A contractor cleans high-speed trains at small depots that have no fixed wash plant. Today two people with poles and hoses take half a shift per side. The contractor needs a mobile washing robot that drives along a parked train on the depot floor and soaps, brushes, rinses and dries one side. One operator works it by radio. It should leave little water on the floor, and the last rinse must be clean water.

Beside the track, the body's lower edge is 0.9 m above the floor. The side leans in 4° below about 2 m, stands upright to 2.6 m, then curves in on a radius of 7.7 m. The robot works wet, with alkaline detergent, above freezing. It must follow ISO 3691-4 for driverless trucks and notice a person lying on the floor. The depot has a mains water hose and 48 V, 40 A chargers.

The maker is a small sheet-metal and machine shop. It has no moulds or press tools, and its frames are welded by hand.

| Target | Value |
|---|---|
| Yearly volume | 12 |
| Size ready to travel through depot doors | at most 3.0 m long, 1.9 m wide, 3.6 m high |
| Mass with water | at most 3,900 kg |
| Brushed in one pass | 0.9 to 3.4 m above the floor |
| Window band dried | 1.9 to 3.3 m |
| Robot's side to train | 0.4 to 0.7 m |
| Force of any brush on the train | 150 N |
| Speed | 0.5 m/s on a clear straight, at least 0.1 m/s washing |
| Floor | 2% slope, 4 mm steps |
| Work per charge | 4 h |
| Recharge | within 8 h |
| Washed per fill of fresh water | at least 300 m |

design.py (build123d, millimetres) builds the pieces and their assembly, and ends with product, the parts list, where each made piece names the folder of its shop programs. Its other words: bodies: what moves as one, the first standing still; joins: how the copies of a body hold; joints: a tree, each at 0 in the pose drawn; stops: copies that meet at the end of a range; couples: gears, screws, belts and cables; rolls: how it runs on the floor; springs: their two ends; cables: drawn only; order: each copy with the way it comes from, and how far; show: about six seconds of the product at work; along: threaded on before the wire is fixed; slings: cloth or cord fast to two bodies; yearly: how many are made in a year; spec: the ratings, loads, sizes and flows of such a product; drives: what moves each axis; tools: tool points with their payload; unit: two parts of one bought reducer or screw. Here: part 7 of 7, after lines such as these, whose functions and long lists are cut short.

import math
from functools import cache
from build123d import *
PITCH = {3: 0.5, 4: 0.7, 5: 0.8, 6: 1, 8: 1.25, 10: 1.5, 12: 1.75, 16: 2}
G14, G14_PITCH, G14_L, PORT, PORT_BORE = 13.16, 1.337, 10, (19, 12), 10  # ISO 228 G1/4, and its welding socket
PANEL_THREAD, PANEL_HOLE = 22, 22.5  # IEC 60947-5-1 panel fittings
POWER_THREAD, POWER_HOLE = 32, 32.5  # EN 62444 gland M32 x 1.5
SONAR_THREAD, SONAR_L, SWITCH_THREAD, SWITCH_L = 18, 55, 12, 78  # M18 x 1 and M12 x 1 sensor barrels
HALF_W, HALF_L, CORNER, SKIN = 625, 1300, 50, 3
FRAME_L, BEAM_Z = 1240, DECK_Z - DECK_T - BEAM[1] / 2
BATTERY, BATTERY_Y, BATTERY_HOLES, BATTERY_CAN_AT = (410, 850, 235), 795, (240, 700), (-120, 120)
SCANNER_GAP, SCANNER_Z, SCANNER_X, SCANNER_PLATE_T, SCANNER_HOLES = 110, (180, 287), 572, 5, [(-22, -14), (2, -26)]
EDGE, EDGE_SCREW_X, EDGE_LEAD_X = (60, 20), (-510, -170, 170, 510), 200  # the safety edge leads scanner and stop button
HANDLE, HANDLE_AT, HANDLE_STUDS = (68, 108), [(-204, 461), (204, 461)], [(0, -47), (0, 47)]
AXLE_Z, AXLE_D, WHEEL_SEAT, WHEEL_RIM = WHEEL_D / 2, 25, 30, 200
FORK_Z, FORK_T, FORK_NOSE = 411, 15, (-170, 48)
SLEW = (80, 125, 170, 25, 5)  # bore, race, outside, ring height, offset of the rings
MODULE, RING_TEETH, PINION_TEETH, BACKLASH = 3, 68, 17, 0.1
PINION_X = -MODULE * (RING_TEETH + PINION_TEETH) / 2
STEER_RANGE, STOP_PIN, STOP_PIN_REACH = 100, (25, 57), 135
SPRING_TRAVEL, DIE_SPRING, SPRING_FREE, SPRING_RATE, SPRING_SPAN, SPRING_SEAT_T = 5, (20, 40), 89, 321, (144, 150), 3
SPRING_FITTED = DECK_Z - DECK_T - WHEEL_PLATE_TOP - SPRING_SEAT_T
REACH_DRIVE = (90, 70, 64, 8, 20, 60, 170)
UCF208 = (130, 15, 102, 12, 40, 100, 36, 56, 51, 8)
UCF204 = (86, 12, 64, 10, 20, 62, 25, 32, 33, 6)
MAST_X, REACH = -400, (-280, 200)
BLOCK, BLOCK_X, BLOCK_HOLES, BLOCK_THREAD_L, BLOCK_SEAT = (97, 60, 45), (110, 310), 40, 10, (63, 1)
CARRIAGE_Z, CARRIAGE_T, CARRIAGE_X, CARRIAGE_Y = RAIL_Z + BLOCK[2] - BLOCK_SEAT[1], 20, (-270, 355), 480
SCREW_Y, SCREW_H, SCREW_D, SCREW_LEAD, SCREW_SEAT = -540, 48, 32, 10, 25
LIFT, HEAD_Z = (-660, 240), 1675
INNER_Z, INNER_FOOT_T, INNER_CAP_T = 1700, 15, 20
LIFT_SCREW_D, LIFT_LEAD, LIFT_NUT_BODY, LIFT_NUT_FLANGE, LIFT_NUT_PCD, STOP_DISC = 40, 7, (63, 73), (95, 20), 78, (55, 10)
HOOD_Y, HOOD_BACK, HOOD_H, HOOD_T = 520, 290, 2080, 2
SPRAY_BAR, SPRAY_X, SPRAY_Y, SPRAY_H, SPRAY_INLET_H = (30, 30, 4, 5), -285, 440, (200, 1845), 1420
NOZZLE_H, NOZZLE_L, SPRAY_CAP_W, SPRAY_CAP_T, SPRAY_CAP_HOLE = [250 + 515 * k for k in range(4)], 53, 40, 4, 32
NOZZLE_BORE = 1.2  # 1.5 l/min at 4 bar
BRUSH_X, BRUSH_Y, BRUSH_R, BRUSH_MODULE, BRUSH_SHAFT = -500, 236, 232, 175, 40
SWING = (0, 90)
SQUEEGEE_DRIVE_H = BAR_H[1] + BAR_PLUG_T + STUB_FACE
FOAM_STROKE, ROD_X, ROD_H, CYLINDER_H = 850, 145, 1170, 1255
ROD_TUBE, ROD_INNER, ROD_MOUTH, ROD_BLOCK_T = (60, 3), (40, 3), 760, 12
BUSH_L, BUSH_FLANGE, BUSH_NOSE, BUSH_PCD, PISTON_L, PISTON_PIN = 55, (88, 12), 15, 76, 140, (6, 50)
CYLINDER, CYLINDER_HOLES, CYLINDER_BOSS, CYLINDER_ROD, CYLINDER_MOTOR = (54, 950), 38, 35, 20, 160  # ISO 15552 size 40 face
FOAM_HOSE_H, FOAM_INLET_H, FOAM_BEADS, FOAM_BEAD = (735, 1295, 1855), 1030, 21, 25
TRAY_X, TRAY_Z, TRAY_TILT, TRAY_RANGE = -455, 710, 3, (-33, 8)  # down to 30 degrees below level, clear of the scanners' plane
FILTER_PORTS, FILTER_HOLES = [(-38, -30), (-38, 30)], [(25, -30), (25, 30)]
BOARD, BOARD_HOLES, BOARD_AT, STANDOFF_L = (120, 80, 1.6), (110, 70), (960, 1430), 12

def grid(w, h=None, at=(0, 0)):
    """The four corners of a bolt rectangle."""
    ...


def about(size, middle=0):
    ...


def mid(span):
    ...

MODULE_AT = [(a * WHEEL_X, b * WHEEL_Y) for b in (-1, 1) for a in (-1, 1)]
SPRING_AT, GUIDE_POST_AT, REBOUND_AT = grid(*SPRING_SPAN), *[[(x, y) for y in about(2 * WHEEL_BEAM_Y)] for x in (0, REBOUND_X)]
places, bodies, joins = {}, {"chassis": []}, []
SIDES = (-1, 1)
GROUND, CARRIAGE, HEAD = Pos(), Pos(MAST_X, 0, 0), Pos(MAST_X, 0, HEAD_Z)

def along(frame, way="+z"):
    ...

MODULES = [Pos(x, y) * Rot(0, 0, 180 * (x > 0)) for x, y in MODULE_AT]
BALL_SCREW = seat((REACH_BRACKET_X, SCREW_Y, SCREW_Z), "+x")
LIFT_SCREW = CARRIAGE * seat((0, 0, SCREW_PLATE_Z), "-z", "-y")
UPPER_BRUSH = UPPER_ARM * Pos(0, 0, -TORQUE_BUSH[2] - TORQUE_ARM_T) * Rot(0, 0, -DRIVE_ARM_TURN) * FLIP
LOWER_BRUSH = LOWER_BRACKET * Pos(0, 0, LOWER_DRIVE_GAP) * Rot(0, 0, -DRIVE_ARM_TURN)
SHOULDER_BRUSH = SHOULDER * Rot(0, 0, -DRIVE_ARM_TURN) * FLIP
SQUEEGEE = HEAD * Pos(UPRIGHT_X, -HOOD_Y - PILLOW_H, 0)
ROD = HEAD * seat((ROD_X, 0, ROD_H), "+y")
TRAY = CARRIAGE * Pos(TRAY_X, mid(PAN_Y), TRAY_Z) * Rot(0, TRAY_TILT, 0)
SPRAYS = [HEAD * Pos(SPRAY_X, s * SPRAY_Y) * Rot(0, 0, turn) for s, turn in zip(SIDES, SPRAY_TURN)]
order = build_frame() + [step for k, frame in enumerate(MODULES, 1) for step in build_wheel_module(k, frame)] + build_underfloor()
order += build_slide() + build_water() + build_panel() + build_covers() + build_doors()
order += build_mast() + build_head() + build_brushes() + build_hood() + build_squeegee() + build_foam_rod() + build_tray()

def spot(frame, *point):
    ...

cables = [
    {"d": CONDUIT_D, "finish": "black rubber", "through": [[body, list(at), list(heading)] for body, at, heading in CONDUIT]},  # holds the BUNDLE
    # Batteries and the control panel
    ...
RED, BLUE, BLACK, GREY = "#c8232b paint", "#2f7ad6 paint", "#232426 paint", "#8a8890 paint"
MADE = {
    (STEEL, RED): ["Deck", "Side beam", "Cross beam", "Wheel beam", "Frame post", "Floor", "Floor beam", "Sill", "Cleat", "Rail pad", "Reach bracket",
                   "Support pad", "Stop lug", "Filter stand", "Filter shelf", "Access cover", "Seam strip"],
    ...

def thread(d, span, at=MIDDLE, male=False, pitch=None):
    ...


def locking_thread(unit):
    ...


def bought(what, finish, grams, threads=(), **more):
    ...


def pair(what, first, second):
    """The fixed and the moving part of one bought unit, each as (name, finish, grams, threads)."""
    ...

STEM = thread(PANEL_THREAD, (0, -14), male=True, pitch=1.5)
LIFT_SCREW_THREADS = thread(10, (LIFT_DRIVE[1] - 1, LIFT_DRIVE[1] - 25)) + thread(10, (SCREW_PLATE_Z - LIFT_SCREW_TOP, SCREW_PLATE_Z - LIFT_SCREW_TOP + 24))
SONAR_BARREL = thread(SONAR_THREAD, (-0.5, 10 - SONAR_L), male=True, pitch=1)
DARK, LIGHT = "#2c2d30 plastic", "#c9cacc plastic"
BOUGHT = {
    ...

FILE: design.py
    "Switch nut": bought("lock nut M12 x 1", "chrome", 4, thread(SWITCH_THREAD, (0, 4), pitch=1)),
    **pair("corrosion-resistant hard-chromed profile rail guide size 30, with a cover strip over its screws and double-sealed blocks",
           ("Reach rail", "chrome", 3500), ("Reach block", "chrome", 880, thread(8, (BLOCK[2], BLOCK[2] - BLOCK_THREAD_L), grid(BLOCK_HOLES)))),
    **pair("stainless ball screw 32 x 10 with flanged nut and wipers, ends machined", ("Ball screw", "stainless steel", 4300, thread(6, (REACH_DRIVE[1] - 1, REACH_DRIVE[1] - 17))), ("Ball nut", "stainless steel", 950)),
    **pair("stainless sealed support bearing unit BK25", ("Screw support", "stainless steel", 2100), ("Screw support ring", "stainless steel", 200)),
    **pair("trapezoidal lead screw Tr40 x 7 with bronze nut, grease nipple and safety nut, ends machined", ("Lift screw", "steel", 10400, LIFT_SCREW_THREADS),
           ("Lift nut", "bronze", 2100)),
    **pair("taper roller bearing 30207", ("Thrust bearing cup", "steel", 130), ("Thrust bearing cone", "steel", 200)),
    **pair("stainless self-aligning flange bearing UCF208, sealed", ("Brush bearing", "stainless steel", 1350), ("Brush bearing insert", "stainless steel", 600, locking_thread(UCF208))),
    **pair("stainless self-aligning flange bearing UCF204, sealed", ("Tray bearing", "stainless steel", 450), ("Tray bearing insert", "stainless steel", 160, locking_thread(UCF204))),
    **pair("pillow block bearing UCPH204, sealed", ("Pillow block", BLACK, 800), ("Pillow insert", "stainless steel", 160, locking_thread(UCF204))),
    **pair("electric cylinder 48 V 100 W, 500 N, stroke 860, lead screw, encoder, IP66", ("Foam cylinder", "aluminium", 6200, thread(6, (0, -16), grid(CYLINDER_HOLES))),
           ("Foam cylinder rod", "chrome", 1300, thread(10, (ROD_BLOCK_T + BUSH_NOSE, ROD_BLOCK_T + BUSH_NOSE - 22)))),
    "Blue brush module": bought("nylon brush module 465 x 175 on an 89 core, blue", "#24508f plastic", 1500, material="PA6"),
    "White brush module": bought("nylon brush module 465 x 175 on an 89 core, white", "#d9d8d2 plastic", 1500, material="PA6"),
    "Bellows": bought("pleated way cover of coated fabric, 800 x 395, 250 to 1,300 long", "#26282b fabric", 5200, material="fabric"),
    "Buffer": bought("rubber buffer 30 x 20 with M8 stud", "black rubber", 30, thread(8, (0, -16), male=True)),
    "Battery": bought("lithium iron phosphate battery 48 V 10 kWh, 200 A, with protection, thermistors, CAN and a charging port with 50 A fuse and pilot relay",
                      "#3b3d42 paint", 105000, thread(10, (0, 25), grid(*BATTERY_HOLES))),
    "Scanner": bought("safety laser scanner 24 V 4 W, 275 degrees, OSSD outputs, switched field sets", DARK, 670, thread(5, (0, 12), SCANNER_HOLES)),
    "Safety edge": bought(f"pressure-sensitive safety edge {EDGE[1]} x {EDGE[0]} x 1,150 on an aluminium channel, 8.2 kOhm, 24 V", DARK, 950,
                          [{"male": False, "d": 5, "pitch": PITCH[5], "from": [x, 0, 0], "to": [x, -8, 0]} for x in EDGE_SCREW_X]),
    "Gap sensor": bought("ultrasonic distance sensor M18, 24 V, 200 to 2,200 mm, IP67", "stainless steel", 60, SONAR_BARREL),
    "Ultrasonic head": bought("narrow-beam ultrasonic distance sensor M18, 24 V, 100 to 1,000 mm", "stainless steel", 60, SONAR_BARREL),
    "Level head": bought("ultrasonic distance sensor M18, 24 V, 20 to 250 mm", "stainless steel", 60, SONAR_BARREL),
    "Limit switch": bought("inductive proximity switch M12, 24 V, 4 mm range", "chrome", 35, thread(SWITCH_THREAD, (-0.5, 10 - SWITCH_L), male=True, pitch=1)),
    "Recessed handle": bought("recessed stainless handle 68 x 108 with M4 studs", "stainless steel", 130, thread(4, (0, -8), HANDLE_STUDS, male=True)),
    "Flap socket": bought("charging socket 58 V 40 A with flap, IP66", "white plastic", 160, STEM),
    "Stop button": bought("emergency stop button 24 V, two break contacts", "#e8402c plastic", 70, STEM),
    "Headlamp": bought("LED lamp 24 V 6 W, IP67", "chrome", 140, STEM),
    "Beacon": bought("LED beacon 24 V 3 W, amber", "#f0b020 plastic", 110, STEM),
    "Red lamp": bought("LED signal lamp 24 V 2 W, red", "#f2554a plastic", 90, STEM),
    "White lamp": bought("LED signal lamp 24 V 2 W, white", "white plastic", 90, STEM),
    "Water inlet": bought("bulkhead water coupling with check valve", "chrome", 220, STEM + thread(18, (-14, -26), male=True, pitch=1.5)),
    "Inlet elbow": bought("hose elbow 13 with swivel nut M18 x 1.5", "brass", 70, thread(18, (1, 12), pitch=1.5)),
    "Power gland": bought("cable gland M32 x 1.5", "chrome", 90, thread(POWER_THREAD, (0, -14), male=True, pitch=1.5)),
    "Power gland nut": bought("lock nut M32 x 1.5", "chrome", 20, thread(POWER_THREAD, (0, 6), pitch=1.5)),
    "Cable gland": bought("cable gland M22 x 1.5", "chrome", 45, STEM),
    "Panel nut": bought("lock nut M22 x 1.5", "chrome", 12, thread(PANEL_THREAD, (0, 6), pitch=1.5)),
    "Conduit elbow": bought("long-radius flange elbow with gasket for corrugated conduit NW 56", DARK, 160, material="PA6"),
    "Junction box": bought("junction box with terminals and ten glands, IP67", LIGHT, 750),
    "Spray nozzle": bought("flat jet nozzle G1/4 with extension, 1.5 l/min at 4 bar", "#3f86d8 plastic", 14, thread(G14, (0, -G14_L), male=True, pitch=G14_PITCH)),
    "Jointed hose": bought("jointed acetal hose G1/4, 540 long", "#232c96 plastic", 130,
                           thread(G14, (0, -G14_L), male=True, pitch=G14_PITCH) + thread(G14, (10 + FOAM_BEAD * FOAM_BEADS, 18 + FOAM_BEAD * FOAM_BEADS), male=True, pitch=G14_PITCH)),
    "Foam nozzle": bought("air-drawing foam nozzle G1/4, 0.8 l/min", "#f07a3c plastic", 10, thread(G14, (0, 10), pitch=G14_PITCH)),
    "Pump": bought("brushless diaphragm pump 48 V 150 W, 15 l/min, 6 bar, with pressure switch", DARK, 3600),
    "Spray pump": bought("brushless diaphragm pump 48 V 150 W, 15 l/min, 6 bar, with pressure switch, and a pressure reducer set to 4 bar on its outlet", DARK, 3950),
    "Dosing pump": bought("brushless diaphragm dosing pump 48 V 20 W, 0.05 l/min, 6 bar, with pressure switch", DARK, 1700),
    "Filter": bought("cartridge filter housing 130 x 470, 15 l/min", "#1f56b0 plastic", 2600, thread(6, (0, -14), FILTER_HOLES)),
    "Softener": bought("ion exchange water softener, 15 litres of resin", "#2f62a8 plastic", 19000),
    "Detergent can": bought("detergent can, 12 litres, with suction lance and foot", "white plastic", 1200),
    "Valve block": bought("manifold of three solenoid valves 24 V 8 W, G1/2; the middle one mixes its inlet into water from the third", "brass", 2600),
    "Fill valve": bought("manifold of two solenoid valves 24 V 8 W, G1/2, normally shut", "brass", 1700),
    "Filter fan": bought("snap-in filter fan 24 V 6 W, 60 m3/h, with hose-proof hood, IP55", LIGHT, 600),
    "Outlet filter": bought("snap-in outlet filter with hose-proof hood, IP55", LIGHT, 300),
    "Servo driver": bought("two-axis servo driver 48 V, 2 x 40 A (100 A peak), CAN, brake outputs, safe torque off", "#3b3d42 paint", 1400),
    "Main fuse": bought("fuse 250 A 80 V in a two-pole holder", DARK, 260),
    "Isolator": bought("two-pole battery isolator switch 48 V 300 A with extension shaft", LIGHT, 540),
    "Isolator handle": bought("lockable door-coupling handle for the isolator, IP65", "#d8392b plastic", 90, STEM),
    "Control fuse": bought("fuse 16 A 80 V in a two-pole holder", LIGHT, 90),
    "Pump relays": bought("module of four solid-state relays 60 V 5 A, inputs 24 V", LIGHT, 150),
    "Contactor": bought("two-pole DC contactor 48 V 250 A, coil 24 V, with mirror contact", DARK, 480),
    "Bus block": bought("two-pole distribution block 250 A with precharge, branch fuses and CAN hub", LIGHT, 1700),
    "Terminal strip": bought("three-deck terminal strip, 108 ways, 10 A", LIGHT, 560),
    "Converter": bought("DC converter 48 V to 24 V, 20 A", "aluminium", 1100),
    "Branch fuses": bought("block of eight fuses 24 V: seven of 2 A and one of 4 A", LIGHT, 160),
    "Safety controller": bought("configurable safety controller 24 V, PL e: 20 safe inputs for contacts and OSSD, 8 safe outputs, speed and angle monitor for the wheels",
                                "#e8c820 plastic", 520),
    "Edge evaluator": bought("evaluator 24 V for two 8.2 kOhm safety edges, two safe contacts", "#e8c820 plastic", 180),
    "Controller": bought("programmable controller 24 V with CAN", LIGHT, 520),
    "Radio receiver": bought("radio remote control receiver 24 V with two-channel stop output and TNC aerial socket", DARK, 350),
    "Aerial": bought("low-profile through-hole aerial with gasket and coaxial lead, IP67", DARK, 130, STEM),
    "Box drain": bought("drain and breather plug M22 x 1.5, IP66", "stainless steel", 60, STEM),
    "Standoff": bought("hexagon spacer M3 x 12, male and female", "brass", 2, thread(3, (0, -3), male=True) + thread(3, (STANDOFF_L, STANDOFF_L - 7))),
}
STANDARDS = {"Cap screw": "ISO4762", "Button screw": "ISO7380", "Set screw": "ISO4026", "Lock nut": "ISO10511", "Washer": "ISO7089",
             "Key": "parallel key DIN 6885 A"}

# Screws are A2-70 and keys C45. Screws without a lock nut or lock washers go in with thread locker, and the G1/4 threads with sealing
# tape; neither is listed as a join
FASTENERS = {name: {"bought": f"{STANDARDS[kind]} {number}", "finish": "steel" if kind == "Key" else "stainless steel"}
             for name in places for kind, _, number in [name.rpartition(" ")] if kind in STANDARDS and number[-1].isdigit()}


def joint(name, kind, fixed, moving, frame, way="+z", span=None):
    return {"name": name, "type": kind, "on": fixed, "moves": moving, "at": list(frame.position), "axis": along(frame, way), **({"range": list(span)} if span else {})}


def drive(name, case, shaft, rated, peak, speed, brake=False):
    return {"joint": name, "by": [case, shaft], "rated": rated, "peak": peak, "speed": speed, "brake": brake}


CORNERS, BRUSHES = list(enumerate(MODULES, 1)), ("lower brush", "upper brush", "shoulder brush")
product = {
    "name": "Mobile train washing robot",
    "yearly": 12,
    "pieces": {**{name: {"folder": name.lower().replace(" ", "_"), "material": material, "finish": finish} for (material, finish), names in MADE.items() for name in names},
               **BOUGHT, **FASTENERS},
    "bodies": bodies,
    "joins": joins,
    "joints": [
        *[joint(f"spring {k}", "slide", "chassis", f"mount {k}", frame * Pos(0, 0, BEAM_Z), span=about(2 * SPRING_TRAVEL)) for k, frame in CORNERS],
        *[joint(f"steer {k}", "hinge", f"mount {k}", f"fork {k}", frame * Pos(0, 0, FORK_Z + FORK_T + SLEW[3] / 2), span=about(2 * STEER_RANGE)) for k, frame in CORNERS],
        *[joint(f"steer pinion {k}", "hinge", f"fork {k}", f"pinion {k}", frame * Pos(PINION_X, 0, FORK_Z)) for k, frame in CORNERS],
        *[joint(f"wheel {k}", "hinge", f"fork {k}", f"wheel {k}", Pos(*MODULE_AT[k - 1], AXLE_Z), "-x") for k, _ in CORNERS],
        joint("reach", "slide", "chassis", "carriage", CARRIAGE * Pos(mid(BLOCK_X), 0, CARRIAGE_Z), "+x", REACH),
        joint("reach screw", "hinge", "chassis", "reach screw", BALL_SCREW),
        joint("lift", "slide", "carriage", "head", CARRIAGE * Pos(0, 0, INNER_Z), span=LIFT),
        joint("lift screw", "hinge", "carriage", "lift screw", LIFT_SCREW, "-z"),
        joint("upper brush", "hinge", "head", "upper brush", UPPER_BRUSH, "-z"),
        joint("lower brush", "hinge", "carriage", "lower brush", LOWER_BRUSH),
        joint("shoulder brush", "hinge", "head", "shoulder brush", SHOULDER_BRUSH, "-z"),
        joint("squeegee", "hinge", "head", "squeegee", SQUEEGEE * Pos(0, 0, SQUEEGEE_DRIVE_H), span=SWING),
        joint("foam rod", "slide", "head", "foam rod", ROD * Pos(0, 0, ROD_MOUTH), span=(0, FOAM_STROKE)),
        joint("tray", "hinge", "carriage", "tray", TRAY, "+y", TRAY_RANGE),
    ],
    "couples": [
        *[{"follows": f"steer pinion {k}", "drive": f"steer {k}", "ratio": RING_TEETH / PINION_TEETH, "between": [f"Steering pinion-{k}", f"Ring gear-{k}"]} for k, _ in CORNERS],
        {"follows": "reach screw", "drive": "reach", "ratio": -360 / SCREW_LEAD, "between": ["Ball screw-1", "Ball nut-1"], "unit": True},
        {"follows": "lift screw", "drive": "lift", "ratio": -360 / LIFT_LEAD, "between": ["Lift screw-1", "Lift nut-1"], "unit": True},
    ],
    "springs": [{"copy": f"Wheel spring-{n + 1}", "from": [f"mount {n // len(SPRING_AT) + 1}", list(at.position)], "to": ["chassis", list(spot(at, 0, 0, SPRING_FITTED))]}
                for n, at in enumerate(places["Wheel spring"])],
    "stops": [
        *[{"joint": f"spring {k}", "at": SPRING_TRAVEL, "between": [f"Wheel plate-{k}", f"Wheel beam-{k}"]} for k, _ in CORNERS],
        *[{"joint": f"spring {k}", "at": -SPRING_TRAVEL, "between": [f"Wheel plate-{k}", f"Shoulder screw 16x30-{2 * k}"]} for k, _ in CORNERS],
        *[{"joint": f"steer {k}", "at": s * STEER_RANGE, "between": [f"Fork plate-{k}", f"Stop pin-{2 * k - (s < 0)}"]} for k, _ in CORNERS for s in SIDES],
        {"joint": "reach", "at": REACH[0], "between": ["Carriage stop-1", "Buffer-1"]}, {"joint": "reach", "at": REACH[1], "between": ["Carriage stop-1", "Buffer-2"]},
        {"joint": "lift", "at": LIFT[0], "between": ["Yoke-1", "Mast-1"]}, {"joint": "lift", "at": LIFT[1], "between": ["Lift nut-1", "Stop disc-1"]},
        {"joint": "foam rod", "at": 0, "between": ["Rod head-1", "Rod bush-1"]}, {"joint": "foam rod", "at": FOAM_STROKE, "between": ["Rod piston-1", "Rod bush-1"]},
    ],
    "drives": [
        *[drive(f"steer {k}", f"Steering gearmotor-{k}", f"Steering shaft-{k}", 200, 400, 30) for k, _ in CORNERS],
        *[drive(f"wheel {k}", f"Wheel gearmotor-{k}", f"Wheel drive sleeve-{k}", 80, 200, 230, True) for k, _ in CORNERS],
        drive("reach", "Reach gearmotor-1", "Reach drive sleeve-1", 2000, 5000, 30, True),
        drive("lift", "Lift gearmotor-1", "Lift drive sleeve-1", 8000, 12000, 50, True),
        *[drive(name, f"Brush gearmotor-{k}", f"Brush drive sleeve-{k}", 80, 160, 720) for k, name in enumerate(BRUSHES, 1)],
        drive("squeegee", "Squeegee gearmotor-1", "Squeegee drive sleeve-1", 40, 80, 15, True),
        drive("tray", "Tray gearmotor-1", "Tray drive sleeve-1", 80, 120, 15, True),
        drive("foam rod", "Foam cylinder-1", "Foam cylinder rod-1", 500, 800, 50),
    ],
    "tools": [{"on": "White brush module-6", "at": [MAST_X + BRUSH_X, -BRUSH_Y, HEAD_Z + HOOD_H / 2], "payload_kg": 15}],  # water held in the bristles
    "slings": [["Bellows-1", "carriage", "head"]],
    "rolls": {"along": [0, 1, 0], "wheels": [[f"wheel {k}", f"Tyre-{k}"] for k, _ in CORNERS]},
    "cables": cables,
    "order": order,
    "show": [
        {"move": {"reach": REACH[1], "lift": LIFT[0], "squeegee": 80}, "seconds": 1},
        {"move": {f"steer {k}": 90 for k, _ in CORNERS}, "seconds": 0.6},
        {"move": {f"steer {k}": 0 for k, _ in CORNERS}, "seconds": 0.6},
        {"move": {"reach": 0, "lift": 0, "foam rod": FOAM_STROKE, "tray": TRAY_RANGE[0]}, "seconds": 1.2},
        {"move": {"squeegee": 0, "tray": 0, **dict.fromkeys(BRUSHES, 360)}, "seconds": 0.8},
        {"move": {"roll": 900, "lift": LIFT[1], **dict.fromkeys(BRUSHES, 1800)}, "seconds": 2.2, "steady": True},
    ],
    "spec": {"size": [None, 2 * HALF_L, None], "grams": 3500000, "volts": 48, "run_hours": 4,
             "loads": [{"on": f"{name} core-1", "newtons": 150, "way": [1, 0, 0]} for name in ("Upper", "Lower", "Shoulder")],  # brush pressure
             "flows": [{"of": "water", "bar": 4, "bore": NOZZLE_BORE, "in": list(spot(bar, 42, 0, SPRAY_INLET_H)),
                        "out": list(spot(bar, -14 - PORT[1] - NOZZLE_L, 0, NOZZLE_H[0]))} for bar in SPRAYS]},
}
